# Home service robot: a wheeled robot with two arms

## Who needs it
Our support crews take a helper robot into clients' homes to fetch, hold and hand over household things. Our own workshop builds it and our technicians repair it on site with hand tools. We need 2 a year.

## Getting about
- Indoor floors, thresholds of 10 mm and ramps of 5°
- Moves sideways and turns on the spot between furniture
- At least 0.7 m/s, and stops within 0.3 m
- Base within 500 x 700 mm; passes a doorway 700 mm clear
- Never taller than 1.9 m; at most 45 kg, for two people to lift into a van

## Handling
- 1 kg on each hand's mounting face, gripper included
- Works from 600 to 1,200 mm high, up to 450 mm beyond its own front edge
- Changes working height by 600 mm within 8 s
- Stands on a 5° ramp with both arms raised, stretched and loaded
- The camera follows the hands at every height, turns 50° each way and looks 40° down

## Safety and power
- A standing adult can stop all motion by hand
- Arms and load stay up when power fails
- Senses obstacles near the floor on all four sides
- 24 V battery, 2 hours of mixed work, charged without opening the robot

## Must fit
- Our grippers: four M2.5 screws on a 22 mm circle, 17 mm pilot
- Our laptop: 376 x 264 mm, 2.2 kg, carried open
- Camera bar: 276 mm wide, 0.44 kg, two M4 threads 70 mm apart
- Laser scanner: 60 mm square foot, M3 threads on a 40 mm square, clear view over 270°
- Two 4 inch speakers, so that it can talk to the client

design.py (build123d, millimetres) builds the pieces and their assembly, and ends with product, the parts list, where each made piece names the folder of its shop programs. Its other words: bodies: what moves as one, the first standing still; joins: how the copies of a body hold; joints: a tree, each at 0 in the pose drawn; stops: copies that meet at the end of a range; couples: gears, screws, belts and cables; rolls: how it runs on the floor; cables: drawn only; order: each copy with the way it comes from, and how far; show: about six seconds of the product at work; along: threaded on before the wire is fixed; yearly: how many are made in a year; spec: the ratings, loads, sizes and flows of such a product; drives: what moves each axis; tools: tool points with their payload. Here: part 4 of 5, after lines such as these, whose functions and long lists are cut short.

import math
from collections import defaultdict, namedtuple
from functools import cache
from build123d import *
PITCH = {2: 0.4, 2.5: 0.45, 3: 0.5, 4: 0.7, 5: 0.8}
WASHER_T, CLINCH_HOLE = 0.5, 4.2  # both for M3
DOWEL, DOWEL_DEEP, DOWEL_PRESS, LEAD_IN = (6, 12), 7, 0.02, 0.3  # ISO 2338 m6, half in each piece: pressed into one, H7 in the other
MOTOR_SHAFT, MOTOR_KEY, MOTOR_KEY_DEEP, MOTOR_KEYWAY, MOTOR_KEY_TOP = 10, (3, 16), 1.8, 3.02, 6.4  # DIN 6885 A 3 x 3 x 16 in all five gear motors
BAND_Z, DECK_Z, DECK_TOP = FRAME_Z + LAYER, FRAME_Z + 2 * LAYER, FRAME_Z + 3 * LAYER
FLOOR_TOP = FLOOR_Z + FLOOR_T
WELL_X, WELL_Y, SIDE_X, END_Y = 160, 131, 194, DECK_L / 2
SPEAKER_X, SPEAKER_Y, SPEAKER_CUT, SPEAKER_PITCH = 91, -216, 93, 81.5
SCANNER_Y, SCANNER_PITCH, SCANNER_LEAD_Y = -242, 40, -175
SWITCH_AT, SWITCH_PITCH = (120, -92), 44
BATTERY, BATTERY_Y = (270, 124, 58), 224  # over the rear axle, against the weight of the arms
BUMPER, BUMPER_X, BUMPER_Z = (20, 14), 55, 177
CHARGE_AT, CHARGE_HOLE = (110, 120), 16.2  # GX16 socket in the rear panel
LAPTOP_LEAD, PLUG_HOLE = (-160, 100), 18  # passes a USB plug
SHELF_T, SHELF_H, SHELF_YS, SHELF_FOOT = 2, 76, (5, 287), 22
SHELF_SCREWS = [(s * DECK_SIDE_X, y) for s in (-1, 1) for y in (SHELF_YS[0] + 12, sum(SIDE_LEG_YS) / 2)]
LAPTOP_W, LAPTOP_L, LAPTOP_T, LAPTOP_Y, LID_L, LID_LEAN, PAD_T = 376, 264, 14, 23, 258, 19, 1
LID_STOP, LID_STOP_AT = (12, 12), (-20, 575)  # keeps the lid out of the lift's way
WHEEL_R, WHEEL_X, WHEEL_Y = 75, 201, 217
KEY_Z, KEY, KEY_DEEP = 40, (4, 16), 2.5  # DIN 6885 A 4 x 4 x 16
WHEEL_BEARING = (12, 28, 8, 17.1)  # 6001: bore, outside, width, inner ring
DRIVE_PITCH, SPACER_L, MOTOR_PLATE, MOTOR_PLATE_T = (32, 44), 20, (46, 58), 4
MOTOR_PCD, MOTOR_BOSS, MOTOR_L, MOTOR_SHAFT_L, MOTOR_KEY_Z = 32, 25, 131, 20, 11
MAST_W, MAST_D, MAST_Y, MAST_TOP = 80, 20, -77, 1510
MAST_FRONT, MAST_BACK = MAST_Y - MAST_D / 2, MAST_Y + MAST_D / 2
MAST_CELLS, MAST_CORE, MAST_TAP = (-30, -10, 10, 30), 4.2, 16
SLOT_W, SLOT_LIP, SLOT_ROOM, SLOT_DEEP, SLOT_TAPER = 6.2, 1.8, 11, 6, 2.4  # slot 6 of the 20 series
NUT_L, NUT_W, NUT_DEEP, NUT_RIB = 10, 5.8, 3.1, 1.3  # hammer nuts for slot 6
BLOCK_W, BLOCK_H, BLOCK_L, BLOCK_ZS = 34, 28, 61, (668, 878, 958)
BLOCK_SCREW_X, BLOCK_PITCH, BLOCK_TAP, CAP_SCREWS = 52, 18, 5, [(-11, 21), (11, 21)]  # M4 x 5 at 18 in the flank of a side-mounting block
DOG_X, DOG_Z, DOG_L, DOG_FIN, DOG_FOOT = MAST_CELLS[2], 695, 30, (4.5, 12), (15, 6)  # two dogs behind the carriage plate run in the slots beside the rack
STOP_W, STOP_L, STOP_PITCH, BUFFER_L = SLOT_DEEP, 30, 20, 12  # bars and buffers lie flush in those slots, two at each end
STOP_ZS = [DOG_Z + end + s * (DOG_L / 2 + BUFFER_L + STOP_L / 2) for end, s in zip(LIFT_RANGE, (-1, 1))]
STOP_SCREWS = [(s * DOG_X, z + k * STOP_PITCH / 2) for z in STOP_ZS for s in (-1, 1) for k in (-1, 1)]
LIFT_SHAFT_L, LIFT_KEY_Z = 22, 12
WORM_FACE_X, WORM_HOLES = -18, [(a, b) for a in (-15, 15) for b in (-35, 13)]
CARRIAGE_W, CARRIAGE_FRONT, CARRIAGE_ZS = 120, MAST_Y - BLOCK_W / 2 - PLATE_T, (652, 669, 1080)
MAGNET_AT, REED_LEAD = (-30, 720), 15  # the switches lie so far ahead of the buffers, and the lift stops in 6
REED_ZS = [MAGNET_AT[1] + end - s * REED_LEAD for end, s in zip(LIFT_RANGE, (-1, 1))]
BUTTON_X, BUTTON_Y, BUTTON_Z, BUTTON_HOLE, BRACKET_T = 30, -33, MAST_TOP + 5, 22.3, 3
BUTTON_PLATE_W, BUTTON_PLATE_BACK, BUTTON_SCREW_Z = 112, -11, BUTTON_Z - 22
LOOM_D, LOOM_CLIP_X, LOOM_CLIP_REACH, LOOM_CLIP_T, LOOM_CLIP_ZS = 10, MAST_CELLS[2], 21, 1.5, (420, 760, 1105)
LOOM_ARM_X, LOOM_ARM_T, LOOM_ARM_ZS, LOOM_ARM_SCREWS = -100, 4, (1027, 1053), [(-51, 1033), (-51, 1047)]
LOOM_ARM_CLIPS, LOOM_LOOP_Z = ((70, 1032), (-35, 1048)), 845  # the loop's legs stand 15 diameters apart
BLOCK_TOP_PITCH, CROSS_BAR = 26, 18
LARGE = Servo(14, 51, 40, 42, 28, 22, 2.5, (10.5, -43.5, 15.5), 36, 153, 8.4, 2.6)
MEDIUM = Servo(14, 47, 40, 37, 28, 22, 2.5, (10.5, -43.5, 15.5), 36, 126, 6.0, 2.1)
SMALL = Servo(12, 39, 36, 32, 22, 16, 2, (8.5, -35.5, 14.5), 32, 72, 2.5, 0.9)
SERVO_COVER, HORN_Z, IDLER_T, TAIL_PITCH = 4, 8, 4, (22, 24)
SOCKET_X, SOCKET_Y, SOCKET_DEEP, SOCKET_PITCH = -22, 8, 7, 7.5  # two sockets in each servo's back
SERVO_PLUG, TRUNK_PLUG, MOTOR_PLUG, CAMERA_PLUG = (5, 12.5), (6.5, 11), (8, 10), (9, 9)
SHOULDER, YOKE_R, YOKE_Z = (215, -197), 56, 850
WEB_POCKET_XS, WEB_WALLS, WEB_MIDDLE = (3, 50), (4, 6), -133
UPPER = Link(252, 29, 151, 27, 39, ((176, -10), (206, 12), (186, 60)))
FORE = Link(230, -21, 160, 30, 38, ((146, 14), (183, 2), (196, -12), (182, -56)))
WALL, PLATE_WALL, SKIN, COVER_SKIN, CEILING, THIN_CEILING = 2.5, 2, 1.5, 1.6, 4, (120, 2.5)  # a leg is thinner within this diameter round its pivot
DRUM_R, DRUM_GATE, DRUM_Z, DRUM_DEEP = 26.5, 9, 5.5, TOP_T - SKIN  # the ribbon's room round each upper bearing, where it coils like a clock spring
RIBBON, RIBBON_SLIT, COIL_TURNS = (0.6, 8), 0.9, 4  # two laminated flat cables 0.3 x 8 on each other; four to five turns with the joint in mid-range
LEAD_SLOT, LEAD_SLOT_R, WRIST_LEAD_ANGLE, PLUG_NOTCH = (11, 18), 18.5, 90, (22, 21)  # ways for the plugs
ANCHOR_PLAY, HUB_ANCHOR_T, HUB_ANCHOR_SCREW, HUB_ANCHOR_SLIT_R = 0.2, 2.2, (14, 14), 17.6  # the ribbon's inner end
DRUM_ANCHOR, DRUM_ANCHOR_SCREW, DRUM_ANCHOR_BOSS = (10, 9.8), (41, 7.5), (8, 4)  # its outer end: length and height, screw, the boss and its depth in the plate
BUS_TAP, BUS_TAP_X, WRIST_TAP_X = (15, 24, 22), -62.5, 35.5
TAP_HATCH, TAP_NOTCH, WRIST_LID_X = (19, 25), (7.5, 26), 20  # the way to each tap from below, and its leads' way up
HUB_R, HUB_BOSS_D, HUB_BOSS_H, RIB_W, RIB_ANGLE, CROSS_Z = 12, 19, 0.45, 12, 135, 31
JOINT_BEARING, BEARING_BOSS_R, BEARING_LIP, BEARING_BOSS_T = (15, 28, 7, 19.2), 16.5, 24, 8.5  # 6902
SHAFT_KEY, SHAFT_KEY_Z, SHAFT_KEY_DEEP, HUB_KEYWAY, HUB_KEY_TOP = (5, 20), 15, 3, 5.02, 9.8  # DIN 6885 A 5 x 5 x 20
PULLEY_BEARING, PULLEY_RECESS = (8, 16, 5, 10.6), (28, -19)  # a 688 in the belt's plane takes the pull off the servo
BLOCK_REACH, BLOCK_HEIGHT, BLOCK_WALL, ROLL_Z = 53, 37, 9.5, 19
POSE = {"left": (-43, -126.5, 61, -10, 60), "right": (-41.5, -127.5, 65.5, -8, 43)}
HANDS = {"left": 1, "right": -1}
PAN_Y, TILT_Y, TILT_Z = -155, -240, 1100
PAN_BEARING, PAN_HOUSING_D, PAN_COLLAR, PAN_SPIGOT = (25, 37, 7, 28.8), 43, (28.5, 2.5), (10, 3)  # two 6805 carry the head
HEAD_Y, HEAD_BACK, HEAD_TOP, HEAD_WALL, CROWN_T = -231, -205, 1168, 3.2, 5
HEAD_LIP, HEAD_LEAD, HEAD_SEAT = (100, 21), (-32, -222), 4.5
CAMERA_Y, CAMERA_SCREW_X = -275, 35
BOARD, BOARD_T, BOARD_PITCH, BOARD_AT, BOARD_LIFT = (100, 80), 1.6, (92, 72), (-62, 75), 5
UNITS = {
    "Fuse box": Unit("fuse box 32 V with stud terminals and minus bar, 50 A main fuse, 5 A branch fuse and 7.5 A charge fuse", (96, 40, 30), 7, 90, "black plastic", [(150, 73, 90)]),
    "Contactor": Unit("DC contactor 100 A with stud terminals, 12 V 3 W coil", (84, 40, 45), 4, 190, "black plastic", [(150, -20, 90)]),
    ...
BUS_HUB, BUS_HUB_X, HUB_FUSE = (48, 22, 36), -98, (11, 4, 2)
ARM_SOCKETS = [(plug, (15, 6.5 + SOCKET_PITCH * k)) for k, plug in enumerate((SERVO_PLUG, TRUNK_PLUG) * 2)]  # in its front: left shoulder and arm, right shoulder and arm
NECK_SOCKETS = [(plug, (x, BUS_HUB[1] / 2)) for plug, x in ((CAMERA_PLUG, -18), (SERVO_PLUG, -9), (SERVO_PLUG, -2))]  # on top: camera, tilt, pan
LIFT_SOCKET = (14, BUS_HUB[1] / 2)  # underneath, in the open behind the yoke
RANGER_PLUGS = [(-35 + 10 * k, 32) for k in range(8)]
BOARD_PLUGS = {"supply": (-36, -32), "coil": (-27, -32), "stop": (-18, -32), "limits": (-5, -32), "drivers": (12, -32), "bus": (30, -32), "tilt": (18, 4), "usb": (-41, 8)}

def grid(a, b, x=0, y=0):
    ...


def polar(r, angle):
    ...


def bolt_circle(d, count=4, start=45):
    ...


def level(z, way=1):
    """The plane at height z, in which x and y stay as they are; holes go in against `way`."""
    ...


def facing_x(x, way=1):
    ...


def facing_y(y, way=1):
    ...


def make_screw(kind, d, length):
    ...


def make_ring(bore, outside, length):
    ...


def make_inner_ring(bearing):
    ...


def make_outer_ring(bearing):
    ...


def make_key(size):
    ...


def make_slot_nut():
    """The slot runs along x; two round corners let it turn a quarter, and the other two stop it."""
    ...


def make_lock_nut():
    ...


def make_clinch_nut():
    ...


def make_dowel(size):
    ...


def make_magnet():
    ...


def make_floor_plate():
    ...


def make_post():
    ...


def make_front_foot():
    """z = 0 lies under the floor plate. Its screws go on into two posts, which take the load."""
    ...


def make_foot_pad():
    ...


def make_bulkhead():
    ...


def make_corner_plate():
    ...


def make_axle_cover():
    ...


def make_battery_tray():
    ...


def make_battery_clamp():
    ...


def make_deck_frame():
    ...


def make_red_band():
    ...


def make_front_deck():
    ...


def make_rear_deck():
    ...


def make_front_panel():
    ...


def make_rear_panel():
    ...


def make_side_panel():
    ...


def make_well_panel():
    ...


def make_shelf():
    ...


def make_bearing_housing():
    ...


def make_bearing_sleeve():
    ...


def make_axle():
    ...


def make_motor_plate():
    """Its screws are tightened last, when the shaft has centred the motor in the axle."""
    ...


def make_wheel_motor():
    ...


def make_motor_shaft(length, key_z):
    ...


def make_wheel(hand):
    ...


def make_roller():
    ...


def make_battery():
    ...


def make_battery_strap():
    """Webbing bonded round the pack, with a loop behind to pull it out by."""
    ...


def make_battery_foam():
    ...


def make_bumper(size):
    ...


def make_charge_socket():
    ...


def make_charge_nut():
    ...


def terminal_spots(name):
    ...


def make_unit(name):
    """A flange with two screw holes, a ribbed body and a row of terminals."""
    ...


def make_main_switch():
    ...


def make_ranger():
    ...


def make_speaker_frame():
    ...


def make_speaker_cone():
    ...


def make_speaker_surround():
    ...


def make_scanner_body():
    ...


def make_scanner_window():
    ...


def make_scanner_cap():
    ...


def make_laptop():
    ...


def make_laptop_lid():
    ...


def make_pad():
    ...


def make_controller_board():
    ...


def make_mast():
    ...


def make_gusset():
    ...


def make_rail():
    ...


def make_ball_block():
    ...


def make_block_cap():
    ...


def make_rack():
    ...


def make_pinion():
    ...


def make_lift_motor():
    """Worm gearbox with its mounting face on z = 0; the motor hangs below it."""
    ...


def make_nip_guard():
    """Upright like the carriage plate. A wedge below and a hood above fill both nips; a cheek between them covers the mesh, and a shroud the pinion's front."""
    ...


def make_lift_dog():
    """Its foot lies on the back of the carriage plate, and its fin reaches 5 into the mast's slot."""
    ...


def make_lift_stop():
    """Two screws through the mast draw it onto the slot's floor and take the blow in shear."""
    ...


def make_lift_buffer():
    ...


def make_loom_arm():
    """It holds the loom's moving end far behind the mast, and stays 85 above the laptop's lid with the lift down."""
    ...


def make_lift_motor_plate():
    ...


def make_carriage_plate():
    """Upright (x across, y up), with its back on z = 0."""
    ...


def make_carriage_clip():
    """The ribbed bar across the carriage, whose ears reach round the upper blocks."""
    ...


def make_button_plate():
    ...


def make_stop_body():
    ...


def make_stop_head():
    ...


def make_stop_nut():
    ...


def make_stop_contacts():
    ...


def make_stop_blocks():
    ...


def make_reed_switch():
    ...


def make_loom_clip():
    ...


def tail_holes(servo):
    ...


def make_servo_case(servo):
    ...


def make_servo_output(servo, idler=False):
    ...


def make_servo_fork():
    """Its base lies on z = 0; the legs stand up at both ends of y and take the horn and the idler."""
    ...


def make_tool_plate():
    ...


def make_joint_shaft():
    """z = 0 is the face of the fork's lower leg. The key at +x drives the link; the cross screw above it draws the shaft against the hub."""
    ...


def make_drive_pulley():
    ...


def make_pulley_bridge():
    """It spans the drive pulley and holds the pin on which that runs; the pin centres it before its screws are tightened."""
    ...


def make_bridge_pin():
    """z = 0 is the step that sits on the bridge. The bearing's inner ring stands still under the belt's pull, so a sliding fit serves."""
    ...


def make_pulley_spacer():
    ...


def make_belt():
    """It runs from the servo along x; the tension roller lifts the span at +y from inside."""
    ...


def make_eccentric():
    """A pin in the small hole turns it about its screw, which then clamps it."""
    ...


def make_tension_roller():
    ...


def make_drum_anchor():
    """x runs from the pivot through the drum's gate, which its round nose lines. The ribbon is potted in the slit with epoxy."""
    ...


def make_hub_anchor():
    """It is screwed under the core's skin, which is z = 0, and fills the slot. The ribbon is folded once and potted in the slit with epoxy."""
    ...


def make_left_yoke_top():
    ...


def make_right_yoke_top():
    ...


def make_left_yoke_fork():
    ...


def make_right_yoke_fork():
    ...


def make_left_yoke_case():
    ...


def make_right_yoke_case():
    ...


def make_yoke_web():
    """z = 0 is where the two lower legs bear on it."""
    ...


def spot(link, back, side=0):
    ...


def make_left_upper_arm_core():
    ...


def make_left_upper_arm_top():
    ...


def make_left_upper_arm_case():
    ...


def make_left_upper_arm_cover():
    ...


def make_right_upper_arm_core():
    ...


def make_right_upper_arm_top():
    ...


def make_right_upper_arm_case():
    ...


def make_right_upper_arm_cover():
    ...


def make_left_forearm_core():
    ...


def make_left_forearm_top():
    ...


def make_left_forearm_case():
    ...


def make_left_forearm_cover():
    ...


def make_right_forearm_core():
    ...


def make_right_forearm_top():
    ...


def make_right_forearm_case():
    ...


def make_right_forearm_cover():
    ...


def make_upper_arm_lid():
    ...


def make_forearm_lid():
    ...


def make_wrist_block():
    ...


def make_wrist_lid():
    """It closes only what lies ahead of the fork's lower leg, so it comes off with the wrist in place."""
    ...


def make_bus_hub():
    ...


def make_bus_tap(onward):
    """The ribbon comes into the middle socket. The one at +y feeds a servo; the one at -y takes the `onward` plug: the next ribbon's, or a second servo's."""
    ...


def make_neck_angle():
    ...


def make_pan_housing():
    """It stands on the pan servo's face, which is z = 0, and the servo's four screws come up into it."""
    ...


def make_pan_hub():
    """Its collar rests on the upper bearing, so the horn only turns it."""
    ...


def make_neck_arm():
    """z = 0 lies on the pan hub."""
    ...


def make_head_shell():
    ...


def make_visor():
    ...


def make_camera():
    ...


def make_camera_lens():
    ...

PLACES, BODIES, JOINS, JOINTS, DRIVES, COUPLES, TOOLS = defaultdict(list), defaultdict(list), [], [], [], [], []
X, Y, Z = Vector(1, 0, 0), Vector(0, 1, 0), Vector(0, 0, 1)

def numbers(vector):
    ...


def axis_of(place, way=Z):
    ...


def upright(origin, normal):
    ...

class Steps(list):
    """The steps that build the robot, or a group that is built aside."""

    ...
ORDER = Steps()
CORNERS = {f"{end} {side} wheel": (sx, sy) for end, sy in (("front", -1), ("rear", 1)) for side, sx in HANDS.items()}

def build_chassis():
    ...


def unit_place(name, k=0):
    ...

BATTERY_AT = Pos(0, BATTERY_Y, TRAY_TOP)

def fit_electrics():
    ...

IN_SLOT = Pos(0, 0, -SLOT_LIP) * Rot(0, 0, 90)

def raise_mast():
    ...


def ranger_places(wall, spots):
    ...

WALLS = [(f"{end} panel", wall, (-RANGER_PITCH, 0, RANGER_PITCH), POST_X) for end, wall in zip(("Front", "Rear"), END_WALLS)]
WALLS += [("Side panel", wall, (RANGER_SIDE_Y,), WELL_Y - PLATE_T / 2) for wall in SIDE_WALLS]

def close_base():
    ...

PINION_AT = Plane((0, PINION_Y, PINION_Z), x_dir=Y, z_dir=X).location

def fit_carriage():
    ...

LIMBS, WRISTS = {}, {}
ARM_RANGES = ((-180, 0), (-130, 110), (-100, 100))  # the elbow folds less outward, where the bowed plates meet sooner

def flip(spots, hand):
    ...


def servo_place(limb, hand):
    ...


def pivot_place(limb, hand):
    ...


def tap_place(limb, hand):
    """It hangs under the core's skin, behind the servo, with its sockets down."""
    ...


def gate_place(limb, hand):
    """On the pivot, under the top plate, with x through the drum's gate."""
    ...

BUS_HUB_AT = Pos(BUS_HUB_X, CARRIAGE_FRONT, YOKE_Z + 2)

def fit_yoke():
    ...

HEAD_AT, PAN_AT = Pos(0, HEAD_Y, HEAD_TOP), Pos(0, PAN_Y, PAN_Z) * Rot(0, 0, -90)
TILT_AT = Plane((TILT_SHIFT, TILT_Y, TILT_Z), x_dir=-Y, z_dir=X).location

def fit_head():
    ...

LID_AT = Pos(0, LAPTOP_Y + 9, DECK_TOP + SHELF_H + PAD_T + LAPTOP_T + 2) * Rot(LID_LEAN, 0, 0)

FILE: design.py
def finish_robot():
    ORDER.body = "base"
    for s, z in [(1, z) for z in LOOM_CLIP_ZS] + [(-1, LOOM_CLIP_ZS[-1])]:
        at = upright((s * LOOM_CLIP_X, MAST_BACK, z), Y)
        ORDER.put("Slot nut", at * IN_SLOT, Z, MAST_TOP - z + 10)
        if s < 0:  # the hanging leg stands off, clear of the ball blocks
            ORDER.put("Motor spacer", at, Y, 10)
            at *= Pos(0, 0, SPACER_L)
        ORDER.put("Loom clip", at * Rot(0, 0, 90 + 90 * s), Y, 5)
        ORDER.screw("Button M4x6" if s > 0 else "Button M4x25", level(LOOM_CLIP_T), [(0, 0)], at)
    for z, inward in zip(STOP_ZS, (1, -1)):
        for s in (-1, 1):
            at, stop = upright((s * DOG_X, MAST_FRONT + SLOT_DEEP, z), -Y), Steps()
            bar = stop.put("Lift stop", at, -Y)
            JOINS.append([stop.put("Lift buffer", at * Pos(0, inward * (STOP_L + BUFFER_L) / 2), inward * Z, 10), bar, "glue"])
            ORDER.group(bar.lower().replace("-", " "), stop, -Y, 20)
    ORDER.screw("Cap M3x14", facing_y(MAST_BACK - SLOT_DEEP), STOP_SCREWS, clear=10)
    JOINS.append([ORDER.put("Lid stop", upright((LID_STOP_AT[0], MAST_BACK, LID_STOP_AT[1]), -Y), Y, 15), "Mast-1", "glue"])
    spots = [(x, BUTTON_SCREW_Z) for x in MAST_CELLS[1:3]]
    ORDER.put_all("Slot nut", [upright((x, MAST_BACK, z), Y) * IN_SLOT for x, z in spots], Z, 40)
    ORDER.put("Button plate", Pos(0, MAST_BACK, BUTTON_Z), Y, 20)
    ORDER.screw("Button M4x8", facing_y(MAST_BACK + BRACKET_T), spots)
    for side, s in HANDS.items():
        at, name = Pos(s * BUTTON_X, BUTTON_Y, BUTTON_Z), f"{side} stop button"
        latch = ORDER.move([ORDER.new("Stop button body", at), ORDER.new("Stop button head", at, name)], Z, 30)
        JOINTS.append({"name": name, "type": "slide", "on": "base", "moves": name, "at": numbers(at.position), "axis": [0, 0, -1], "range": [0, 4], "holds_by": latch})
        ORDER.put("Stop button nut", at * Pos(0, 0, -BRACKET_T - 6), -Z, 20)
        ORDER.move([ORDER.new("Stop button contacts", at), ORDER.new("Stop button blocks", at)], -Z, 20)
    shelf = ORDER.put("Shelf", Pos(0, 0, DECK_TOP))
    ORDER.screw("Button M3x30", level(DECK_TOP + SHELF_T), SHELF_SCREWS)
    pads = ORDER.put_all("Laptop pad", [Pos(s * 155, 150, DECK_TOP + SHELF_H) for s in (-1, 1)])
    laptop, _ = ORDER.move([ORDER.new("Laptop", Pos(0, LAPTOP_Y, DECK_TOP + SHELF_H + PAD_T)), ORDER.new("Laptop lid", LID_AT)], [Z * 5, Y * 350])
    JOINS.extend([pad, other, "glue"] for pad in pads for other in (shelf, laptop))  # each half of the tape is stuck on, and the laptop peels off


BODIES["base"] = []
build_chassis()
fit_electrics()
raise_mast()
close_base()
fit_carriage()
fit_head()
fit_yoke()
finish_robot()


CABLES = []
BEND, POWER_Z, MOTOR_LEAD_Z, SIGNAL_Z, DECK_RUN_Z = 3.05, 114, 128, 104, 202  # radius in diameters; heights of the runs in the base
POWER_D, MOTOR_D, BUS_D, SIGNAL_D, RANGER_D, CAMERA_D, CORE_D = 5, 4.5, 3.5, 3, 2.5, 4, 1.5
TWIN_D, LEAD_D, RIBBON_D = 3.6, 1.5, RIBBON[0]  # the thickness of flat cables
RED, GREY = "#a02020 plastic", "#707070 plastic"


def route(d, *runs):
    """Each run is a body and the corners that lie on it; the corners are rounded."""
    nodes = [(body, Vector(point)) for body, *points in runs for point in points]
    ways = [(b - a).normalized() for (_, a), (_, b) in zip(nodes, nodes[1:])]
    through = [(*nodes[0], ways[0])]
    for (body, corner), before, after in zip(nodes[1:], ways, ways[1:]):
        reach = BEND * d * math.tan(math.radians(before.get_angle(after)) / 2)
        through += [(body, corner - before * reach, before), (body, corner + after * reach, after)] if reach > 1 else [(body, corner, before)]
    return through + [(*nodes[-1], ways[-1])]


def lay(d, through, finish="black rubber"):
    CABLES.append({"d": d, "finish": finish, "through": [[body, numbers(point), numbers(way)] for body, point, way in through]})


def cable(d, *runs, finish="black rubber"):
    lay(d, route(d, *runs), finish)


def hop(d, start, end, z, *via, finish="black rubber"):
    """From one terminal of the base to another, by a level run at height z."""
    start, end = Vector(start), Vector(end)
    cable(d, ("base", start, *[(x, y, z) for x, y in ((start.X, start.Y), *via, (end.X, end.Y))], end), finish=finish)


def on(place, *point):
    return (place * Pos(*point)).position


def terminal(name, k, copy=0):
    return on(unit_place(name, copy), *terminal_spots(name)[k], UNITS[name].size[2])


def plug(spot):
    return Vector(BOARD_AT[0] + spot[0], BOARD_AT[1] + spot[1], FLOOR_TOP + BOARD_LIFT + BOARD_T)


def socket(servo, place, side):
    """The floor of one of a servo's two sockets, and the corner in front of it."""
    return [on(place, SOCKET_X, side * SOCKET_Y, z - servo.depth) for z in (SOCKET_DEEP, -6)]


def wire_supply():
    switch = [(SWITCH_AT[0] + s * 10, SWITCH_AT[1] - 6, DECK_Z - 26) for s in (1, -1)]
    plus, minus = [on(BATTERY_AT, CHARGE_AT[0] + s * 5, -BATTERY[1] / 2 - 8, BATTERY[2] / 2) for s in (-1, 1)]
    for d, start, k, finish in ((POWER_D, plus, 0, RED), (POWER_D, minus, 1, "black rubber"), (TWIN_D, Vector(CHARGE_AT[0], END_Y - 12, CHARGE_AT[1]), 6, RED)):
        end = terminal("Fuse box", k)
        cable(d, ("base", start, (start.X, WELL_Y - 16, start.Z), (end.X, end.Y, start.Z), end), finish=finish)
    hop(POWER_D, terminal("Fuse box", 2), switch[0], 178, (168, 35), (168, -70), finish=RED)
    hop(POWER_D, switch[1], terminal("Contactor", 0), 170, finish=RED)
    hop(POWER_D, terminal("Contactor", 1), terminal("Fuse box", 4), 120, (165, 0), (165, 56), finish=RED)
    hop(POWER_D, terminal("Contactor", 2), terminal("Drive fuse block", 0), 168, (-100, 0), finish=RED)
    hop(POWER_D, terminal("Fuse box", 3), terminal("Drive fuse block", 1), 168, (-110, 56))
    hop(BUS_D, terminal("Fuse box", 5), terminal("Sensor converter", 5), 160, (-60, 96), finish=RED)
    hop(TWIN_D, terminal("Drive fuse block", 2), terminal("Loom terminal", 1), 150, (75, 25), finish=RED)
    for k in range(3):
        hop(TWIN_D, terminal("Drive fuse block", 3 + k), terminal("Motor driver", 2, k), POWER_Z - 4 + 5 * k, finish=RED)
    hop(TWIN_D, terminal("Drive fuse block", 6), terminal("Brake chopper", 0), POWER_Z - 9, (-120, 112), finish=RED)
    hop(BUS_D, terminal("Sensor converter", 0), terminal("USB hub", 0), SIGNAL_Z, finish=RED)
    hop(BUS_D, terminal("Sensor converter", 2), terminal("Amplifier", 0), POWER_Z, (-40, -12), finish=RED)
    hop(BUS_D, terminal("Sensor converter", 1), (-2.2, SCANNER_Y, DECK_TOP), DECK_RUN_Z, (-112, -105), (-112, -190), finish=RED)
    hop(BUS_D, terminal("Sensor converter", 3), terminal("Loom terminal", 2), 155, (-60, -16), (70, -16), finish=RED)
    hop(BUS_D, terminal("Sensor converter", 4), plug(BOARD_PLUGS["supply"]), SIGNAL_Z, finish=RED)


def wire_drives():
    for sx, sy in CORNERS.values():
        start, end = Vector(sx * 8, sy * WHEEL_Y, WHEEL_R + 19), terminal("Motor driver", int(sy > 0), int(sx > 0))
        hop(MOTOR_D, start, end, MOTOR_LEAD_Z, (sx * 52, sy * 140), (sx * 52, 110 if sy > 0 else -10))
    hop(MOTOR_D, terminal("Motor driver", 0, 2), terminal("Loom terminal", 3), MOTOR_LEAD_Z)
    hop(SIGNAL_D, plug(BOARD_PLUGS["drivers"]), terminal("Motor driver", 3, 0), SIGNAL_Z, finish=GREY)
    for k in (0, 1):
        hop(SIGNAL_D, terminal("Motor driver", 4, k), terminal("Motor driver", 3, k + 1), SIGNAL_Z - 14, finish=GREY)
    hop(SIGNAL_D, plug(BOARD_PLUGS["bus"]), terminal("Loom terminal", 4), SIGNAL_Z, (105, -30), finish=GREY)
    hop(SIGNAL_D, plug(BOARD_PLUGS["coil"]), terminal("Contactor", 3), 136, (-86, 24), (60, 24), finish=GREY)


def wire_sensors():
    hop(BUS_D, terminal("USB hub", 5), (2.2, SCANNER_Y, DECK_TOP), DECK_RUN_Z - 6, (-60, -50), (-60, -190))
    hop(BUS_D, terminal("USB hub", 4), terminal("Amplifier", 1), SIGNAL_Z)
    hop(BUS_D, terminal("USB hub", 3), terminal("Loom terminal", 5), 142, (90, -20))
    hop(BUS_D, terminal("USB hub", 2), plug(BOARD_PLUGS["usb"]), POWER_Z)
    host, port = terminal("USB hub", 1), Vector(-LAPTOP_W / 2, 240, DECK_TOP + SHELF_H + PAD_T + 7)
    outside = port - X * 18
    cable(BUS_D, ("base", host, (host.X, host.Y, DECK_RUN_Z), (*LAPTOP_LEAD, DECK_RUN_Z), (*LAPTOP_LEAD, 290), (outside.X, LAPTOP_LEAD[1], 290), (outside.X, outside.Y, 290), outside, port))
    for s, k in ((-1, 2), (1, 3)):
        hop(SIGNAL_D, terminal("Amplifier", k), (s * SPEAKER_X, SPEAKER_Y + 15, DECK_TOP - 37), 188, (s * SPEAKER_X, -30))
    rangers = [(piece, place) for piece, wall, spots, _ in WALLS for place in ranger_places(wall, spots)]
    lanes = [[(-111, -140), (-80, -100)], [(-20, -140), (-70, -100)], [(70, -140), (70, 0)], [(-15, 145)], [(-40, 140)], [(-95, 140)], [], []]
    for (piece, place), k, lane in zip(rangers, (2, 3, 4, 7, 5, 1, 6, 0), lanes):
        under = piece == "Rear panel"  # these pass beside the charge socket and beneath the battery
        hop(RANGER_D, on(place, 12 * under, 6.5, -10), plug(RANGER_PLUGS[k]), 137 if under else 209, *lane, finish=GREY)
    hop(SIGNAL_D, terminal("Tilt sensor", 0), plug(BOARD_PLUGS["tilt"]), SIGNAL_Z - 8, (-22, 128), finish=GREY)
    front, floor, back, (x, _) = MAST_FRONT + 3, MAST_FRONT + SLOT_DEEP - 0.85, MAST_BACK - 3, MAGNET_AT
    limits, stop = plug(BOARD_PLUGS["limits"]), plug(BOARD_PLUGS["stop"])
    descents = [[(front, REED_ZS[0] - 12)], [(front, REED_ZS[1] - 12), (front, REED_ZS[1] - 24), (floor, REED_ZS[1] - 28)]]  # the upper switch's pair passes beneath the lower switch
    for k in range(4):
        descent, lane, pin = descents[k // 2], x + (k % 2 - 0.5) * (CORE_D + 0.1), limits + X * 2.5 * (k - 1.5)
        run = ((lane, descent[-1][0]), (lane, front - 14), (x - 17, front - 14), (pin.X, pin.Y))
        cable(CORE_D, ("base", *[(lane, y, z) for y, z in descent], *[(*spot, 184 - 4 * k) for spot in run], pin), finish=GREY)
    hop(SIGNAL_D, *[(s * (BUTTON_X - 6), BUTTON_Y, BUTTON_Z - 58) for s in (-1, 1)], BUTTON_Z - 68)
    cable(SIGNAL_D, ("base", (BUTTON_X, BUTTON_Y - 13, BUTTON_Z - 58), (BUTTON_X, BUTTON_Y - 13, BUTTON_Z - 68), (BUTTON_X, back, BUTTON_Z - 90),
                     *[(*spot, DECK_RUN_Z) for spot in ((BUTTON_X, back), (BUTTON_X, back + 16), (stop.X, stop.Y))], stop))


def hub_socket(k, shift=0):
    """From the floor of a socket in the hub's front to a corner in the right bay of the web."""
    _, (x, z) = ARM_SOCKETS[k]
    return [on(BUS_HUB_AT, x + shift, y, z) for y in (SOCKET_DEEP, -9)]


def wire_carriage():
    """The loom climbs the back of the mast and hangs from the top clip in a loop that the lift takes up."""
    start, clip, rise = terminal("Loom terminal", 0), LOOM_CLIP_X + LOOM_CLIP_REACH, LOOM_D / 2 + LOOM_CLIP_T
    x, y, top, ((rear, _), (front, high)) = LOOM_ARM_X - rise, MAST_BACK + rise, LOOM_CLIP_ZS[-1] + 40, LOOM_ARM_CLIPS
    hanging, rising, over = Vector(-clip, y + SPACER_L, LOOM_LOOP_Z), Vector(x, rear + LOOM_CLIP_REACH, LOOM_LOOP_Z), high + LOOM_CLIP_REACH
    inlet, across = on(BUS_HUB_AT, 12, BUS_HUB[1] / 2, BUS_HUB[2]), rising - hanging
    lay(LOOM_D, [*route(LOOM_D, ("base", start, (start.X, start.Y, 180), *[(clip, y + CROSS_BAR, z) for z in (180, 280)], (clip, y, 350), (clip, y, top), (-clip, hanging.Y, top), hanging)),
                 ("carriage", hanging + (across - Z * across.length) / 2, across.normalized()),
                 *route(LOOM_D, ("carriage", rising, (x, rising.Y, over), (x, front - 10, over), (inlet.X, inlet.Y, over), inlet))])
    start, end = on(BUS_HUB_AT, *LIFT_SOCKET, SOCKET_DEEP), on(PINION_AT * Pos(0, 0, WORM_FACE_X), 0, -107.5, -39.5)
    cable(MOTOR_D, ("carriage", start, (start.X, start.Y, end.Z), (start.X, end.Y, end.Z), end))  # the motor's own six-core lead, plugged in once the yoke is on


def wire_neck():
    """From the hub's top, outside the carriage's edge, and through a clip on its front: nothing lies between carriage and mast."""
    eye = Vector(LOOM_ARM_SCREWS[0][0], CARRIAGE_FRONT - LOOM_ARM_T - LOOM_CLIP_T - LOOM_D / 2, LOOM_ARM_SCREWS[0][1] - LOOM_CLIP_REACH)
    starts = [on(BUS_HUB_AT, *spot, BUS_HUB[2] - SOCKET_DEEP) for _, spot in NECK_SOCKETS]
    lanes = [eye + offset for offset in (Vector(0, -2.3, 0), Vector(0, 2, 2), Vector(0, 2, -2))]
    camera, tilt, pan = [[start, (start.X, start.Y, lane.Z), lane - X * 24] for start, lane in zip(starts, lanes)]
    lead, (_, y, z) = HEAD_LEAD[0], lanes[0]
    cable(CAMERA_D, ("carriage", *camera, (lead, y, z), (lead, y, 1108)), ("neck", (-8, PAN_Y, 1108), (lead + 2, -182, 1102)),
          ("head", (*HEAD_LEAD, 1102), (*HEAD_LEAD, HEAD_TOP + 16), (lead, CAMERA_Y + 27, HEAD_TOP + 16)))
    (_, y, z), (floor, corner) = lanes[1], socket(MEDIUM, TILT_AT, 1)
    cable(LEAD_D, ("carriage", *tilt, (lead - 4, y, z), (lead - 4, y, 1103)), ("neck", (-8, PAN_Y, 1103), (corner.X, -180, 1096), corner, floor))
    (_, y, z), (floor, _) = lanes[2], socket(SMALL, PAN_AT, -1)
    cable(LEAD_D, ("carriage", *pan, (lead, y, z), (floor.X, floor.Y, z), floor))


def coil_length(turns):
    """The length of ribbon that, at so many turns, is as far from tight on the bearing's boss as from packed against the drum's wall."""
    spread = 2 * RIBBON_D * turns - (DRUM_R - BEARING_BOSS_R)
    wound = (spread + math.sqrt(2 * (DRUM_R ** 2 + BEARING_BOSS_R ** 2) - spread ** 2)) / 2
    return math.pi * (wound ** 2 - BEARING_BOSS_R ** 2) / RIBBON_D


def clock_spring(body, limb, hand, slot_angle, middle):
    """The ribbon stands on edge in the drum, from anchor to anchor. It is cut for the middle of the joint's range, 550 to 650 long in the drum,
    and allows 250 degrees or more each way from there; the elbow needs 120, the wrist 100, the shoulder 90."""
    entry, outer, inner = gate_place(limb, hand) * Pos(0, 0, DRUM_Z), DRUM_R - 0.8, HUB_ANCHOR_SLIT_R
    gate = on(pivot_place(limb, hand).inverse(), *servo_place(limb, hand).position)
    centred = COIL_TURNS + hand * (middle - math.degrees(math.atan2(gate.Y, gate.X))) % 360 / 360
    turns = centred + hand * (slot_angle - middle) / 360
    free = outer - inner - RIBBON_D * turns  # the room between the layers lies inward when the coil is slack, outward when it is wound up
    power = free / (outer - RIBBON_D * turns / 2 - coil_length(centred) / (math.tau * turns)) - 1
    count, drop = round(8 * turns), entry * Rot(0, 0, hand * 360 * turns)
    coil = [(entry * Rot(0, 0, hand * 360 * turns * k / count), outer - RIBBON_D * turns * k / count - free * (k / count) ** power) for k in range(1, count)]
    way_in = [on(entry, x, hand * y, 0) for x, y in ((DRUM_ANCHOR_SCREW[0] + 8, 0), (DRUM_ANCHOR_SCREW[0], 0), (outer, 0), (outer - 0.3, 4))]
    return way_in, [(body, on(place, r, 0, 0), axis_of(place, hand * Y)) for place, r in coil], [on(drop, inner, hand * y, 0) for y in (-3, 0)]

def wire_arm(side):
    """A ribbon runs from tap to tap, under the top plates and through the drum at each joint; each servo has a lead of its own."""
    hand, limbs, (wrist, face, case) = HANDS[side], LIMBS[side], WRISTS[side]
    bodies, floor, low = ["carriage", *[f"{side} {link}" for link in ("upper arm", "forearm", "wrist")]], BUS_TAP[2] - SOCKET_DEEP, 7
    under = lambda y: [on(wrist, WRIST_TAP_X, y, z) for z in (BLOCK_HEIGHT - SKIN - floor, low)]
    for k, (limb, link) in enumerate(zip(limbs, (UPPER, FORE, None))):
        high, servo = limb.frame.position.Z + limb.height + DRUM_Z, servo_place(limb, hand)
        raised = lambda point, by=0: Vector(point.X, point.Y, high + by)
        if k:
            rise = -MEDIUM.tail - TAP_NOTCH[0] / 2
            trunk, branch = [[on(tap_place(limb, hand), 0, y, floor), *[on(servo, x, y, -low) for x in (BUS_TAP_X, rise)], raised(on(servo, rise, y, 0))] for y in (-SOCKET_PITCH, SOCKET_PITCH)]
            end = socket(MEDIUM, servo, 1)[0]
        elif hand > 0:
            trunk, branch = [[*hub_socket(n, x + 83), (x, y, YOKE_Z + 7), (-x - 4, y, YOKE_Z + 7), (-x - 4, y, high + 2)] for n, x, y in ((1, -82, WEB_MIDDLE - 4.5), (0, -79, WEB_MIDDLE - 2))]
            end = socket(LARGE, servo, -1)[0]
        else:
            trunk, (start, _), end = hub_socket(3), hub_socket(2, 3), socket(LARGE, servo, 1)[0]
            trunk, branch = [*trunk, raised(trunk[1]), (-125, -121, high)], [start, (start.X, end.Y, start.Z), (start.X, end.Y, high + 2)]
        cable(LEAD_D, (bodies[k], *branch, raised(end, 0 if k else 2), end), finish=GREY)
        lead = 0 if link else WRIST_LEAD_ANGLE
        way_in, turns, way_out = clock_spring(bodies[k], limb, hand, hand * POSE[side][k] + lead, hand * sum(ARM_RANGES[k]) / 2 + lead)
        if link:
            frame, tap, z = limbs[k + 1].frame, tap_place(limbs[k + 1], hand), link.height - 14
            pillar = flip([spot(link, link.plate + 38, -math.copysign(11, link.bow))], hand)[0]
            bottom = link.height - SKIN - low
            ends = [on(frame, HUB_ANCHOR_SLIT_R, 0, z), on(frame, *pillar, z), on(tap, -14, 0, bottom), on(tap, 0, 0, bottom), on(tap, 0, 0, floor)]
        else:
            ends = [on(wrist, *polar(HUB_ANCHOR_SLIT_R, lead), low), on(wrist, HUB_R, HUB_ANCHOR_SLIT_R, low), *under(0)[::-1]]
        lay(RIBBON_D, route(RIBBON_D, (bodies[k], *trunk, *way_in)) + turns + route(RIBBON_D, (bodies[k + 1], *way_out, *ends)), GREY)
    y, notch = hand * SOCKET_PITCH, BLOCK_REACH - BLOCK_WALL / 2
    cable(LEAD_D, (bodies[3], *under(-y), on(wrist, notch - 6, -y, low), *socket(MEDIUM, face, -hand)[::-1]), finish=GREY)
    end, corner = socket(MEDIUM, case, hand)
    cable(LEAD_D, (bodies[3], *under(y), on(wrist, notch, y, low), on(wrist, notch, y, -16)), (f"{side} hand", corner + (corner - end), end), finish=GREY)  # cut 100 longer, as a loop for the roll


wire_supply()
wire_drives()
wire_sensors()
wire_carriage()
wire_neck()
wire_arm("left")
wire_arm("right")


def copies(piece, shape):
    return [place * shape for place in PLACES[piece]]


if __name__ == "__main__":
    assembly = Compound(children=[
        *copies("Floor plate", make_floor_plate()),  # Floor plate
        *copies("Post", make_post()),  # Post
        *copies("Front foot", make_front_foot()),  # Front foot
        *copies("Foot pad", make_foot_pad()),  # Foot pad
        *copies("Bulkhead", make_bulkhead()),  # Bulkhead
        *copies("Bearing housing", make_bearing_housing()),  # Bearing housing
        *copies("Bearing 6001 outer ring", make_outer_ring(WHEEL_BEARING)),  # Bearing 6001 outer ring
        *copies("Bearing 6001 inner ring", make_inner_ring(WHEEL_BEARING)),  # Bearing 6001 inner ring
        *copies("Bearing sleeve", make_bearing_sleeve()),  # Bearing sleeve
        *copies("Axle", make_axle()),  # Axle
        *copies("Corner plate", make_corner_plate()),  # Corner plate
        *copies("Motor spacer", make_ring(4.3, 8, SPACER_L)),  # Motor spacer
        *copies("Wheel motor", make_wheel_motor()),  # Wheel motor
        *copies("Wheel motor shaft", make_motor_shaft(MOTOR_SHAFT_L, MOTOR_KEY_Z)),  # Wheel motor shaft
        *copies("Motor plate", make_motor_plate()),  # Motor plate
        *copies("Motor key", make_key(MOTOR_KEY)),  # Motor key
        *copies("Wheel key", make_key(KEY)),  # Wheel key
        *copies("Axle cover", make_axle_cover()),  # Axle cover
        *copies("Fuse box", make_unit("Fuse box")),  # Fuse box
        *copies("Contactor", make_unit("Contactor")),  # Contactor
        *copies("Drive fuse block", make_unit("Drive fuse block")),  # Drive fuse block
        *copies("Sensor converter", make_unit("Sensor converter")),  # Sensor converter
        *copies("Motor driver", make_unit("Motor driver")),  # Motor driver
        *copies("Loom terminal", make_unit("Loom terminal")),  # Loom terminal
        *copies("Amplifier", make_unit("Amplifier")),  # Amplifier
        *copies("USB hub", make_unit("USB hub")),  # USB hub
        *copies("Brake chopper", make_unit("Brake chopper")),  # Brake chopper
        *copies("Tilt sensor", make_unit("Tilt sensor")),  # Tilt sensor
        *copies("Board spacer", make_ring(3.2, 6, BOARD_LIFT)),  # Board spacer
        *copies("Controller board", make_controller_board()),  # Controller board
        *copies("Battery tray", make_battery_tray()),  # Battery tray
        *copies("Battery", make_battery()),  # Battery
        *copies("Battery strap", make_battery_strap()),  # Battery strap
        *copies("Battery clamp", make_battery_clamp()),  # Battery clamp
        *copies("Battery foam", make_battery_foam()),  # Battery foam
        *copies("Deck frame", make_deck_frame()),  # Deck frame
        *copies("Well panel", make_well_panel()),  # Well panel
        *copies("Loom clip", make_loom_clip()),  # Loom clip
        *copies("Mast", make_mast()),  # Mast
        *copies("Slot nut", make_slot_nut()),  # Slot nut
        *copies("Guide rail", make_rail()),  # Guide rail
        *copies("Ball block", make_ball_block()),  # Ball block
        *copies("Block end cap", make_block_cap()),  # Block end cap
        *copies("Rack", make_rack()),  # Rack
        *copies("Rack washer", make_ring(3.2, 7, WASHER_T)),  # Rack washer
        *copies("Limit switch", make_reed_switch()),  # Limit switch
        *copies("Mast gusset", make_gusset()),  # Mast gusset
        *copies("Front panel", make_front_panel()),  # Front panel
        *copies("Ranger", make_ranger()),  # Ranger
        *copies("Lock nut", make_lock_nut()),  # Lock nut
        *copies("Rear panel", make_rear_panel()),  # Rear panel
        *copies("Charge socket", make_charge_socket()),  # Charge socket
        *copies("Charge nut", make_charge_nut()),  # Charge nut
        *copies("Battery bumper", make_bumper(BUMPER)),  # Battery bumper
        *copies("Side panel", make_side_panel()),  # Side panel
        *copies("Red band", make_red_band()),  # Red band
        *copies("Front deck", make_front_deck()),  # Front deck
        *copies("Speaker frame", make_speaker_frame()),  # Speaker frame
        *copies("Speaker cone", make_speaker_cone()),  # Speaker cone
        *copies("Speaker surround", make_speaker_surround()),  # Speaker surround
        *copies("Scanner body", make_scanner_body()),  # Scanner body
        *copies("Scanner window", make_scanner_window()),  # Scanner window
        *copies("Scanner cap", make_scanner_cap()),  # Scanner cap
        *copies("Main switch", make_main_switch()),  # Main switch
        *copies("Rear deck", make_rear_deck()),  # Rear deck
        *copies("Wheel roller", make_roller()),  # Wheel roller
        *copies("Wheel bolt", make_screw("Cap", 5, 10)),  # Wheel bolt
        *copies("Right hand wheel", make_wheel(1)),  # Right hand wheel
        *copies("Wheel washer", make_ring(5.3, 15, 1)),  # Wheel washer
        *copies("Left hand wheel", make_wheel(-1)),  # Left hand wheel
        *copies("Lift dog", make_lift_dog()),  # Lift dog
        *copies("Lift stop", make_lift_stop()),  # Lift stop
        *copies("Lift buffer", make_lift_buffer()),  # Lift buffer
        *copies("Lift motor", make_lift_motor()),  # Lift motor
        *copies("Lift motor shaft", make_motor_shaft(LIFT_SHAFT_L, LIFT_KEY_Z)),  # Lift motor shaft
        *copies("Lift key", make_key(MOTOR_KEY)),  # Lift key
        *copies("Lift motor plate", make_lift_motor_plate()),  # Lift motor plate
        *copies("Pinion", make_pinion()),  # Pinion
        *copies("Carriage plate", make_carriage_plate()),  # Carriage plate
        *copies("Limit magnet", make_magnet()),  # Limit magnet
        *copies("Carriage clip", make_carriage_clip()),  # Carriage clip
        *copies("Nip guard", make_nip_guard()),  # Nip guard
        *copies("Loom arm", make_loom_arm()),  # Loom arm
        *copies("Yoke web", make_yoke_web()),  # Yoke web
        *copies("Bus hub", make_bus_hub()),  # Bus hub
        *copies("Bus tap", make_bus_tap(TRUNK_PLUG)),  # Bus tap
        *copies("Wrist tap", make_bus_tap(SERVO_PLUG)),  # Wrist tap
        *copies("Hub anchor", make_hub_anchor()),  # Hub anchor
        *copies("Drum anchor", make_drum_anchor()),  # Drum anchor
        *copies("Dowel pin", make_dowel(DOWEL)),  # Dowel pin
        *copies("Left yoke fork", make_left_yoke_fork()),  # Left yoke fork
        *copies("Bearing 6902 outer ring", make_outer_ring(JOINT_BEARING)),  # Bearing 6902 outer ring
        *copies("Bearing 6902 inner ring", make_inner_ring(JOINT_BEARING)),  # Bearing 6902 inner ring
        *copies("Shoulder servo case", make_servo_case(LARGE)),  # Shoulder servo case
        *copies("Shoulder servo output", make_servo_output(LARGE)),  # Shoulder servo output
        *copies("Left yoke top", make_left_yoke_top()),  # Left yoke top
        *copies("Left upper arm core", make_left_upper_arm_core()),  # Left upper arm core
        *copies("Upper arm lid", make_upper_arm_lid()),  # Upper arm lid
        *copies("Left upper arm case", make_left_upper_arm_case()),  # Left upper arm case
        *copies("Arm servo case", make_servo_case(MEDIUM)),  # Arm servo case
        *copies("Arm servo output", make_servo_output(MEDIUM)),  # Arm servo output
        *copies("Left upper arm top", make_left_upper_arm_top()),  # Left upper arm top
        *copies("Joint shaft", make_joint_shaft()),  # Joint shaft
        *copies("Joint key", make_key(SHAFT_KEY)),  # Joint key
        *copies("Timing belt", make_belt()),  # Timing belt
        *copies("Drive pulley", make_drive_pulley()),  # Drive pulley
        *copies("Bearing 688 outer ring", make_outer_ring(PULLEY_BEARING)),  # Bearing 688 outer ring
        *copies("Bearing 688 inner ring", make_inner_ring(PULLEY_BEARING)),  # Bearing 688 inner ring
        *copies("Pulley bridge", make_pulley_bridge()),  # Pulley bridge
        *copies("Bridge pin", make_bridge_pin()),  # Bridge pin
        *copies("Pulley spacer", make_pulley_spacer()),  # Pulley spacer
        *copies("Eccentric", make_eccentric()),  # Eccentric
        *copies("Tension roller", make_tension_roller()),  # Tension roller
        *copies("Left yoke case", make_left_yoke_case()),  # Left yoke case
        *copies("Left forearm core", make_left_forearm_core()),  # Left forearm core
        *copies("Forearm lid", make_forearm_lid()),  # Forearm lid
        *copies("Left forearm case", make_left_forearm_case()),  # Left forearm case
        *copies("Left forearm top", make_left_forearm_top()),  # Left forearm top
        *copies("Left upper arm cover", make_left_upper_arm_cover()),  # Left upper arm cover
        *copies("Wrist block", make_wrist_block()),  # Wrist block
        *copies("Wrist lid", make_wrist_lid()),  # Wrist lid
        *copies("Left forearm cover", make_left_forearm_cover()),  # Left forearm cover
        *copies("Servo fork", make_servo_fork()),  # Servo fork
        *copies("Pitch servo case", make_servo_case(MEDIUM)),  # Pitch servo case
        *copies("Pitch servo output", make_servo_output(MEDIUM, idler=True)),  # Pitch servo output
        *copies("Tool plate", make_tool_plate()),  # Tool plate
        *copies("Right yoke fork", make_right_yoke_fork()),  # Right yoke fork
        *copies("Right yoke top", make_right_yoke_top()),  # Right yoke top
        *copies("Right upper arm core", make_right_upper_arm_core()),  # Right upper arm core
        *copies("Right upper arm case", make_right_upper_arm_case()),  # Right upper arm case
        *copies("Right upper arm top", make_right_upper_arm_top()),  # Right upper arm top
        *copies("Right yoke case", make_right_yoke_case()),  # Right yoke case
        *copies("Right forearm core", make_right_forearm_core()),  # Right forearm core
        *copies("Right forearm case", make_right_forearm_case()),  # Right forearm case
        *copies("Right forearm top", make_right_forearm_top()),  # Right forearm top
        *copies("Right upper arm cover", make_right_upper_arm_cover()),  # Right upper arm cover
        *copies("Right forearm cover", make_right_forearm_cover()),  # Right forearm cover
        *copies("Neck angle", make_neck_angle()),  # Neck angle
        *copies("Pan servo case", make_servo_case(SMALL)),  # Pan servo case
        *copies("Pan servo output", make_servo_output(SMALL)),  # Pan servo output
        *copies("Pan housing", make_pan_housing()),  # Pan housing
        *copies("Bearing 6805 outer ring", make_outer_ring(PAN_BEARING)),  # Bearing 6805 outer ring
        *copies("Bearing 6805 inner ring", make_inner_ring(PAN_BEARING)),  # Bearing 6805 inner ring
        *copies("Pan hub", make_pan_hub()),  # Pan hub
        *copies("Neck arm", make_neck_arm()),  # Neck arm
        *copies("Clinch nut", make_clinch_nut()),  # Clinch nut
        *copies("Head shell", make_head_shell()),  # Head shell
        *copies("Depth camera", make_camera()),  # Depth camera
        *copies("Camera window", make_camera_lens()),  # Camera window
        *copies("Visor", make_visor()),  # Visor
        *copies("Lid stop", make_bumper(LID_STOP)),  # Lid stop
        *copies("Button plate", make_button_plate()),  # Button plate
        *copies("Stop button body", make_stop_body()),  # Stop button body
        *copies("Stop button head", make_stop_head()),  # Stop button head
        *copies("Stop button nut", make_stop_nut()),  # Stop button nut
        *copies("Stop button contacts", make_stop_contacts()),  # Stop button contacts
        *copies("Stop button blocks", make_stop_blocks()),  # Stop button blocks
        *copies("Shelf", make_shelf()),  # Shelf
        *copies("Laptop pad", make_pad()),  # Laptop pad
        *copies("Laptop", make_laptop()),  # Laptop
        *copies("Laptop lid", make_laptop_lid()),  # Laptop lid
        *copies("Button screw M2.5x10", make_screw("Button", 2.5, 10)),  # Button screw M2.5x10
        *copies("Button screw M2.5x5", make_screw("Button", 2.5, 5)),  # Button screw M2.5x5
        *copies("Button screw M3x10", make_screw("Button", 3, 10)),  # Button screw M3x10
        *copies("Button screw M3x12", make_screw("Button", 3, 12)),  # Button screw M3x12
        *copies("Button screw M3x16", make_screw("Button", 3, 16)),  # Button screw M3x16
        *copies("Button screw M3x20", make_screw("Button", 3, 20)),  # Button screw M3x20
        *copies("Button screw M3x25", make_screw("Button", 3, 25)),  # Button screw M3x25
        *copies("Button screw M3x30", make_screw("Button", 3, 30)),  # Button screw M3x30
        *copies("Button screw M3x6", make_screw("Button", 3, 6)),  # Button screw M3x6
        *copies("Button screw M3x8", make_screw("Button", 3, 8)),  # Button screw M3x8
        *copies("Button screw M4x10", make_screw("Button", 4, 10)),  # Button screw M4x10
        *copies("Button screw M4x12", make_screw("Button", 4, 12)),  # Button screw M4x12
        *copies("Button screw M4x25", make_screw("Button", 4, 25)),  # Button screw M4x25
        *copies("Button screw M4x30", make_screw("Button", 4, 30)),  # Button screw M4x30
        *copies("Button screw M4x6", make_screw("Button", 4, 6)),  # Button screw M4x6
        *copies("Button screw M4x8", make_screw("Button", 4, 8)),  # Button screw M4x8
        *copies("Button screw M5x12", make_screw("Button", 5, 12)),  # Button screw M5x12
        *copies("Button screw M5x16", make_screw("Button", 5, 16)),  # Button screw M5x16
        *copies("Cap screw M2.5x12", make_screw("Cap", 2.5, 12)),  # Cap screw M2.5x12
        *copies("Cap screw M2.5x14", make_screw("Cap", 2.5, 14)),  # Cap screw M2.5x14
        *copies("Cap screw M2.5x40", make_screw("Cap", 2.5, 40)),  # Cap screw M2.5x40
        *copies("Cap screw M2x25", make_screw("Cap", 2, 25)),  # Cap screw M2x25
        *copies("Cap screw M3x14", make_screw("Cap", 3, 14)),  # Cap screw M3x14
        *copies("Cap screw M3x6", make_screw("Cap", 3, 6)),  # Cap screw M3x6
        *copies("Cap screw M3x8", make_screw("Cap", 3, 8)),  # Cap screw M3x8
        *copies("Cap screw M4x14", make_screw("Cap", 4, 14)),  # Cap screw M4x14
        *copies("Cap screw M4x20", make_screw("Cap", 4, 20)),  # Cap screw M4x20
        *copies("Cap screw M4x35", make_screw("Cap", 4, 35)),  # Cap screw M4x35
        *copies("Cap screw M4x50", make_screw("Cap", 4, 50)),  # Cap screw M4x50
        *copies("Flat screw M2.5x8", make_screw("Flat", 2.5, 8)),  # Flat screw M2.5x8
        *copies("Flat screw M3x12", make_screw("Flat", 3, 12)),  # Flat screw M3x12
        *copies("Flat screw M3x16", make_screw("Flat", 3, 16)),  # Flat screw M3x16
        *copies("Flat screw M3x35", make_screw("Flat", 3, 35)),  # Flat screw M3x35
        *copies("Flat screw M3x8", make_screw("Flat", 3, 8)),  # Flat screw M3x8
        *copies("Flat screw M4x12", make_screw("Flat", 4, 12)),  # Flat screw M4x12
        *copies("Flat screw M4x20", make_screw("Flat", 4, 20)),  # Flat screw M4x20
        *copies("Flat screw M4x30", make_screw("Flat", 4, 30)),  # Flat screw M4x30
        *copies("Set screw M4x6", make_screw("Set", 4, 6)),  # Set screw M4x6
    ])

LIGHT, TAN, DARK = "#c4c6d6 anodised aluminium", "#958f80 anodised aluminium", "#1c1c1c plastic"
MILLED, SHEET = "aluminium 6061-T6", "aluminium 5052-H32"
MADE = {
    (MILLED, LIGHT): ["Floor plate", "Post", "Deck frame", "Bearing housing", "Motor plate", "Mast gusset", "Carriage plate", "Lift motor plate", "Yoke web", "Wrist block", "Tool plate", "Drive pulley",
                      "Eccentric", "Pulley bridge", "Pan hub", "Neck arm", "Lift dog", "Lift stop", *[f"{side.title()} {part}" for side in HANDS for part in ("yoke top", "yoke fork", *[f"{link} {layer}" for link in ("upper arm", "forearm") for layer in ("core", "top", "case")])]],
    (MILLED, TAN): ["Bulkhead", "Corner plate", "Axle cover", "Front foot"],
    (SHEET, LIGHT): ["Front panel", "Rear panel", "Side panel", "Well panel", "Battery tray", "Battery clamp", "Shelf", "Button plate", "Loom arm", "Neck angle", "Servo fork", "Upper arm lid", "Forearm lid", "Wrist lid"],
    (MILLED, "#1c1c1c anodised aluminium"): ["Pan housing"],
    ("aluminium 6063-T6", "#a9abb9 anodised aluminium"): ["Mast"],
    ("aluminium 7075-T6", "#3a3a44 anodised aluminium"): ["Joint shaft"],
    ("steel C45", "#6a6862 phosphated steel"): ["Axle", "Bearing sleeve", "Bridge pin"],
    ("steel C45", "#958f80 phosphated steel"): ["Rack", "Pinion"],
    ("acetal (POM)", "white plastic"): ["Tension roller", "Pulley spacer"],
    ("acrylic", "#2b2b29 plastic"): ["Front deck", "Rear deck"],
    ("acrylic", "#e02020 plastic"): ["Red band"],
    ("acrylic", "#0a0a0a plastic"): ["Visor"],
    ("PETG", "#c4c6d6 plastic"): ["Head shell", "Carriage clip", "Nip guard", "Hub anchor", "Drum anchor", *[f"{side.title()} {part}" for side in HANDS for part in ("yoke case", "upper arm cover", "forearm cover")]],
    ("FR4", "green plastic"): ["Controller board"],
}


def threads(face, spots, d, depth):
    return [{"male": False, "d": d, "pitch": PITCH[d], "from": numbers(face(*spot).origin), "to": numbers(face(*spot).origin - face(*spot).z_dir * depth)} for spot in spots]


def bought(name, finish, material, grams, holes=(), **more):
    return {"bought": name, "finish": finish, "material": material, "grams": grams, **({"threads": holes} if holes else {}), **more}


def servo_pieces(kind, servo, idler=False):
    name = f"bus servo 24 V, 18 to 30 V, {servo.torque} N m and {servo.amps} A at stall, metal gears, 12-bit absolute encoder, RS-485" + ", with idler" * idler
    horn = threads(level(HORN_Z), bolt_circle(servo.pcd), servo.screw, HORN_Z - SERVO_COVER - 0.1)
    back = threads(level(-servo.depth - IDLER_T, -1), bolt_circle(servo.pcd), servo.screw, IDLER_T - 0.1) * idler
    return {f"{kind} servo case": bought(name, DARK, "PA6-GF30", servo.grams - 10, threads(facing_x(-servo.tail, -1), tail_holes(servo), 2.5, 6.5)),
            f"{kind} servo output": bought(name, "blackened steel", "steel", 10, horn + back)}


WHEEL = "mecanum wheel 150 mm, 15 rubber rollers at 45 degrees, keyed hub 12 mm, 35 kg"
WHEEL_MOTOR = "planetary gear motor 42 mm with side lead, 24 V 2.8 A, 51 to 1, 110 rpm, 2.7 N m, keyed shaft 10 mm, encoder"
LIFT_MOTOR = "worm gear motor with 42 mm can, 24 V 2.5 A, 30 rpm, 6 N m, self-locking, keyed ball-bearing shaft 10 mm, encoder"
CHARGE = "GX aviation connector, 16 mm panel socket, 3 sunk contacts, 125 V, 7 A"
GUIDE = "ball carriage for profile rail 15, side mounting, 11.4 kN"
PACK = "lithium-ion battery pack 24 V 20 Ah, 70 cells 18650, 40 A, 80 A for 10 s, with protection board, thermistor, plug and pull strap"
STOP, SPEAKER = "latching mushroom stop button 22 mm with red stem and clip-on contact blocks, 2 NC, 3 A", "4 inch loudspeaker with square flange, 8 ohm, 15 W"
SCANNER, CAMERA, LAPTOP = "laser scanner 12 V 8 W, 270 degrees, 30 m, USB", "depth camera bar 12 V 5 W with microphones, USB", "laptop 15.6 inch with its own battery"
BOUGHT = {
    **{f"{hand} hand wheel": bought(WHEEL, "#b9b5a8 paint", "steel", 380, threads(level(20), bolt_circle(47.6, 6, 30), 5, 12)) for hand in ("Left", "Right")},
    "Wheel roller": bought(WHEEL, "#3c3c3a rubber", "rubber", 13),
    "Wheel bolt": bought(WHEEL, "blackened steel", "steel", 3),
    "Wheel washer": bought("large or penny washer ISO7093 M5, 15 x 1, zinc steel", "zinc steel", "steel", 1.2),
    "Wheel key": bought("parallel key DIN6885 A 4 x 4 x 16, steel C45", "steel", "steel C45", 1.9),
    **{name: bought("parallel key DIN6885 A 3 x 3 x 16, steel C45", "steel", "steel C45", 1.1) for name in ("Lift key", "Motor key")},
    "Joint key": bought("parallel key DIN6885 A 5 x 5 x 20, steel C45", "steel", "steel C45", 3.7),
    "Dowel pin": {"bought": "ISO2338 6x12"},
    "Rack washer": {"bought": "ISO7089 M3"},
    "Lock nut": {"bought": "ISO10511 M3"},
    "Clinch nut": {"bought": "CLINCH M3"},
    "Wheel motor": bought(WHEEL_MOTOR, "steel", "steel and zinc", 702, threads(level(0), bolt_circle(MOTOR_PCD, start=0), 4, 8)),
    "Wheel motor shaft": bought(WHEEL_MOTOR, "steel", "steel C45", 19),
    "Battery bumper": bought("self-adhesive rubber bumper 20 x 14", "black rubber", "rubber", 4),
    "Lid stop": bought("self-adhesive rubber bumper 12 x 12", "black rubber", "rubber", 1.2),
    "Foot pad": bought("screw-on rubber foot 18 x 15 with steel washer, M4", "black rubber", "rubber", 5),
    "Battery foam": bought("self-adhesive EPDM foam tape 14 x 4, 20 long", "black rubber", "foam", 0.2),
    "Charge socket": bought(CHARGE, "nickel", "zinc alloy", 12, [{"male": True, "d": 16, "pitch": 1, "from": [0, 0, 0], "to": [0, 0, 11.5]}]),
    "Charge nut": bought(CHARGE, "nickel", "brass", 1.4, [{"male": False, "d": 16, "pitch": 1, "from": [0, 0, 0], "to": [0, 0, 2]}]),
    "Motor spacer": bought("aluminium round spacer M4 x 20, plain, outside 8", "aluminium", "aluminium", 1.9),
    "Board spacer": bought("aluminium round spacer M3 x 5, plain, outside 6", "aluminium", "aluminium", 0.3),
    **{f"Bearing {size} {ring} ring": {"bought": f"BEARING {size}"} for size in (688, 6001, 6805, 6902) for ring in ("inner", "outer")},
    "Battery": bought(PACK, "blue plastic", "lithium cells", 3550),
    "Battery strap": bought(PACK, DARK, "polyester webbing", 10),
    **{name: bought(unit.bought, unit.finish, "electronics", unit.grams) for name, unit in UNITS.items()},
    "Main switch": bought("rocker main switch 32 V 70 A with stud terminals, flange mounted", "#8e9098 plastic", "PA6", 50),
    "Bus hub": bought("junction box for a hybrid cable, 24 V 30 A, RS-485, differently keyed sockets for servos, arm trunks, a 6-pole motor lead and a 12 V USB camera, two 10 A and four 3 A blade fuses, self-adhesive", DARK, "electronics", 35),
    "Bus tap": bought("servo bus distributor 24 V 10 A, RS-485, trunk in and out, one servo outlet with a self-resetting 3 A fuse, keyed sockets, self-adhesive", DARK, "electronics", 7),
    "Wrist tap": bought("servo bus distributor 24 V 10 A, RS-485, trunk in, two servo outlets with self-resetting 3 A fuses, keyed sockets, self-adhesive", DARK, "electronics", 7),
    "Ranger": bought("infrared range sensor 5 V, 10 to 80 cm", "#4a4a48 plastic", "ABS", 4),
    "Speaker frame": bought(SPEAKER, "#444442 paint", "steel and ferrite", 266),
    "Speaker cone": bought(SPEAKER, "#77756c plastic", "paper", 4),
    "Speaker surround": bought(SPEAKER, "#dedacd rubber", "rubber", 2),
    "Scanner body": bought(SCANNER, "#2a2a29 plastic", "PC", 130, threads(level(0, -1), grid(SCANNER_PITCH, SCANNER_PITCH), 3, 8)),
    "Scanner window": bought(SCANNER, "#5e1616 plastic", "PC", 50),
    "Scanner cap": bought(SCANNER, "#4a4a47 plastic", "aluminium", 30),
    "Laptop": bought(LAPTOP, "#454542 plastic", "PC-ABS", 1600),
    "Laptop lid": bought(LAPTOP, "#343432 plastic", "PC-ABS", 600),
    "Laptop pad": bought("self-adhesive hook-and-loop tape 25 x 180", DARK, "PA6", 3),
    "Guide rail": bought("hardened profile rail 15, 1270 long, holes at 60", "#b4b6c4 ground steel", "bearing steel", 1840),
    "Ball block": bought(GUIDE, "#d8d5c8 ground steel", "bearing steel", 160, [t for s in (-1, 1) for t in threads(facing_x(s * BLOCK_W / 2, s), [(k * BLOCK_PITCH / 2, BLOCK_SCREW_X - MAST_W / 2) for k in (-1, 1)], 4, BLOCK_TAP)
                         + threads(facing_y(s * 20, s), CAP_SCREWS, 2.5, 5)] + threads(level(BLOCK_H), grid(BLOCK_TOP_PITCH, BLOCK_TOP_PITCH), 4, 5)),
    "Block end cap": bought("end cap with wiper for a ball carriage 15", DARK, "acetal (POM)", 8),
    "Lift buffer": bought("polyurethane buffer cord 6 x 6, 90 Shore A, 12 long", "#a9abb9 rubber", "TPU", 0.5),
    "Limit switch": bought("reed limit switch 24 V for slot 6, normally closed, spring clip", DARK, "PA6", 3),
    "Limit magnet": {"bought": "MAGNET 6x3"},
    "Slot nut": bought("hammer nut for profile 20, slot 6, M4, steel", "zinc steel", "mild steel", 1.2, threads(level(NUT_RIB), [(0, 0)], 4, NUT_DEEP + NUT_RIB)),
    "Loom clip": bought("nylon cable clamp 10 mm, M4", DARK, "PA6", 1),
    "Lift motor": bought(LIFT_MOTOR, "#b4b6c4 paint", "zinc alloy", 700, threads(level(0), WORM_HOLES, 4, 8)),
    "Lift motor shaft": bought(LIFT_MOTOR, "blackened steel", "steel", 20),
    "Timing belt": bought("timing belt AT5, polyurethane with steel cords, 10 wide, endless, 330 long, 66 teeth", "#d9d6c8 rubber", "TPU", 11, flexible=True),
    **servo_pieces("Shoulder", LARGE), **servo_pieces("Arm", MEDIUM), **servo_pieces("Pitch", MEDIUM, True), **servo_pieces("Pan", SMALL),
    "Depth camera": bought(CAMERA, "#77756b plastic", "ABS", 440, threads(level(0, -1), [(s * CAMERA_SCREW_X, 0) for s in (-1, 1)], 4, 8)),
    "Camera window": bought(CAMERA, "#e4e2dc plastic", "glass", 1),
    "Stop button body": bought(STOP, DARK, "PA6", 14, [{"male": True, "d": 22, "pitch": 1.5, "from": [0, 0, -16], "to": [0, 0, -0.5]}]),
    "Stop button head": bought(STOP, "#e02020 plastic", "PA6", 14),
    "Stop button nut": bought(STOP, DARK, "PA6", 4, [{"male": False, "d": 22, "pitch": 1.5, "from": [0, 0, 0], "to": [0, 0, 6]}]),
    "Stop button contacts": bought(STOP, DARK, "PA6", 16),
    "Stop button blocks": bought(STOP, "#e02020 plastic", "PA6", 12),
}
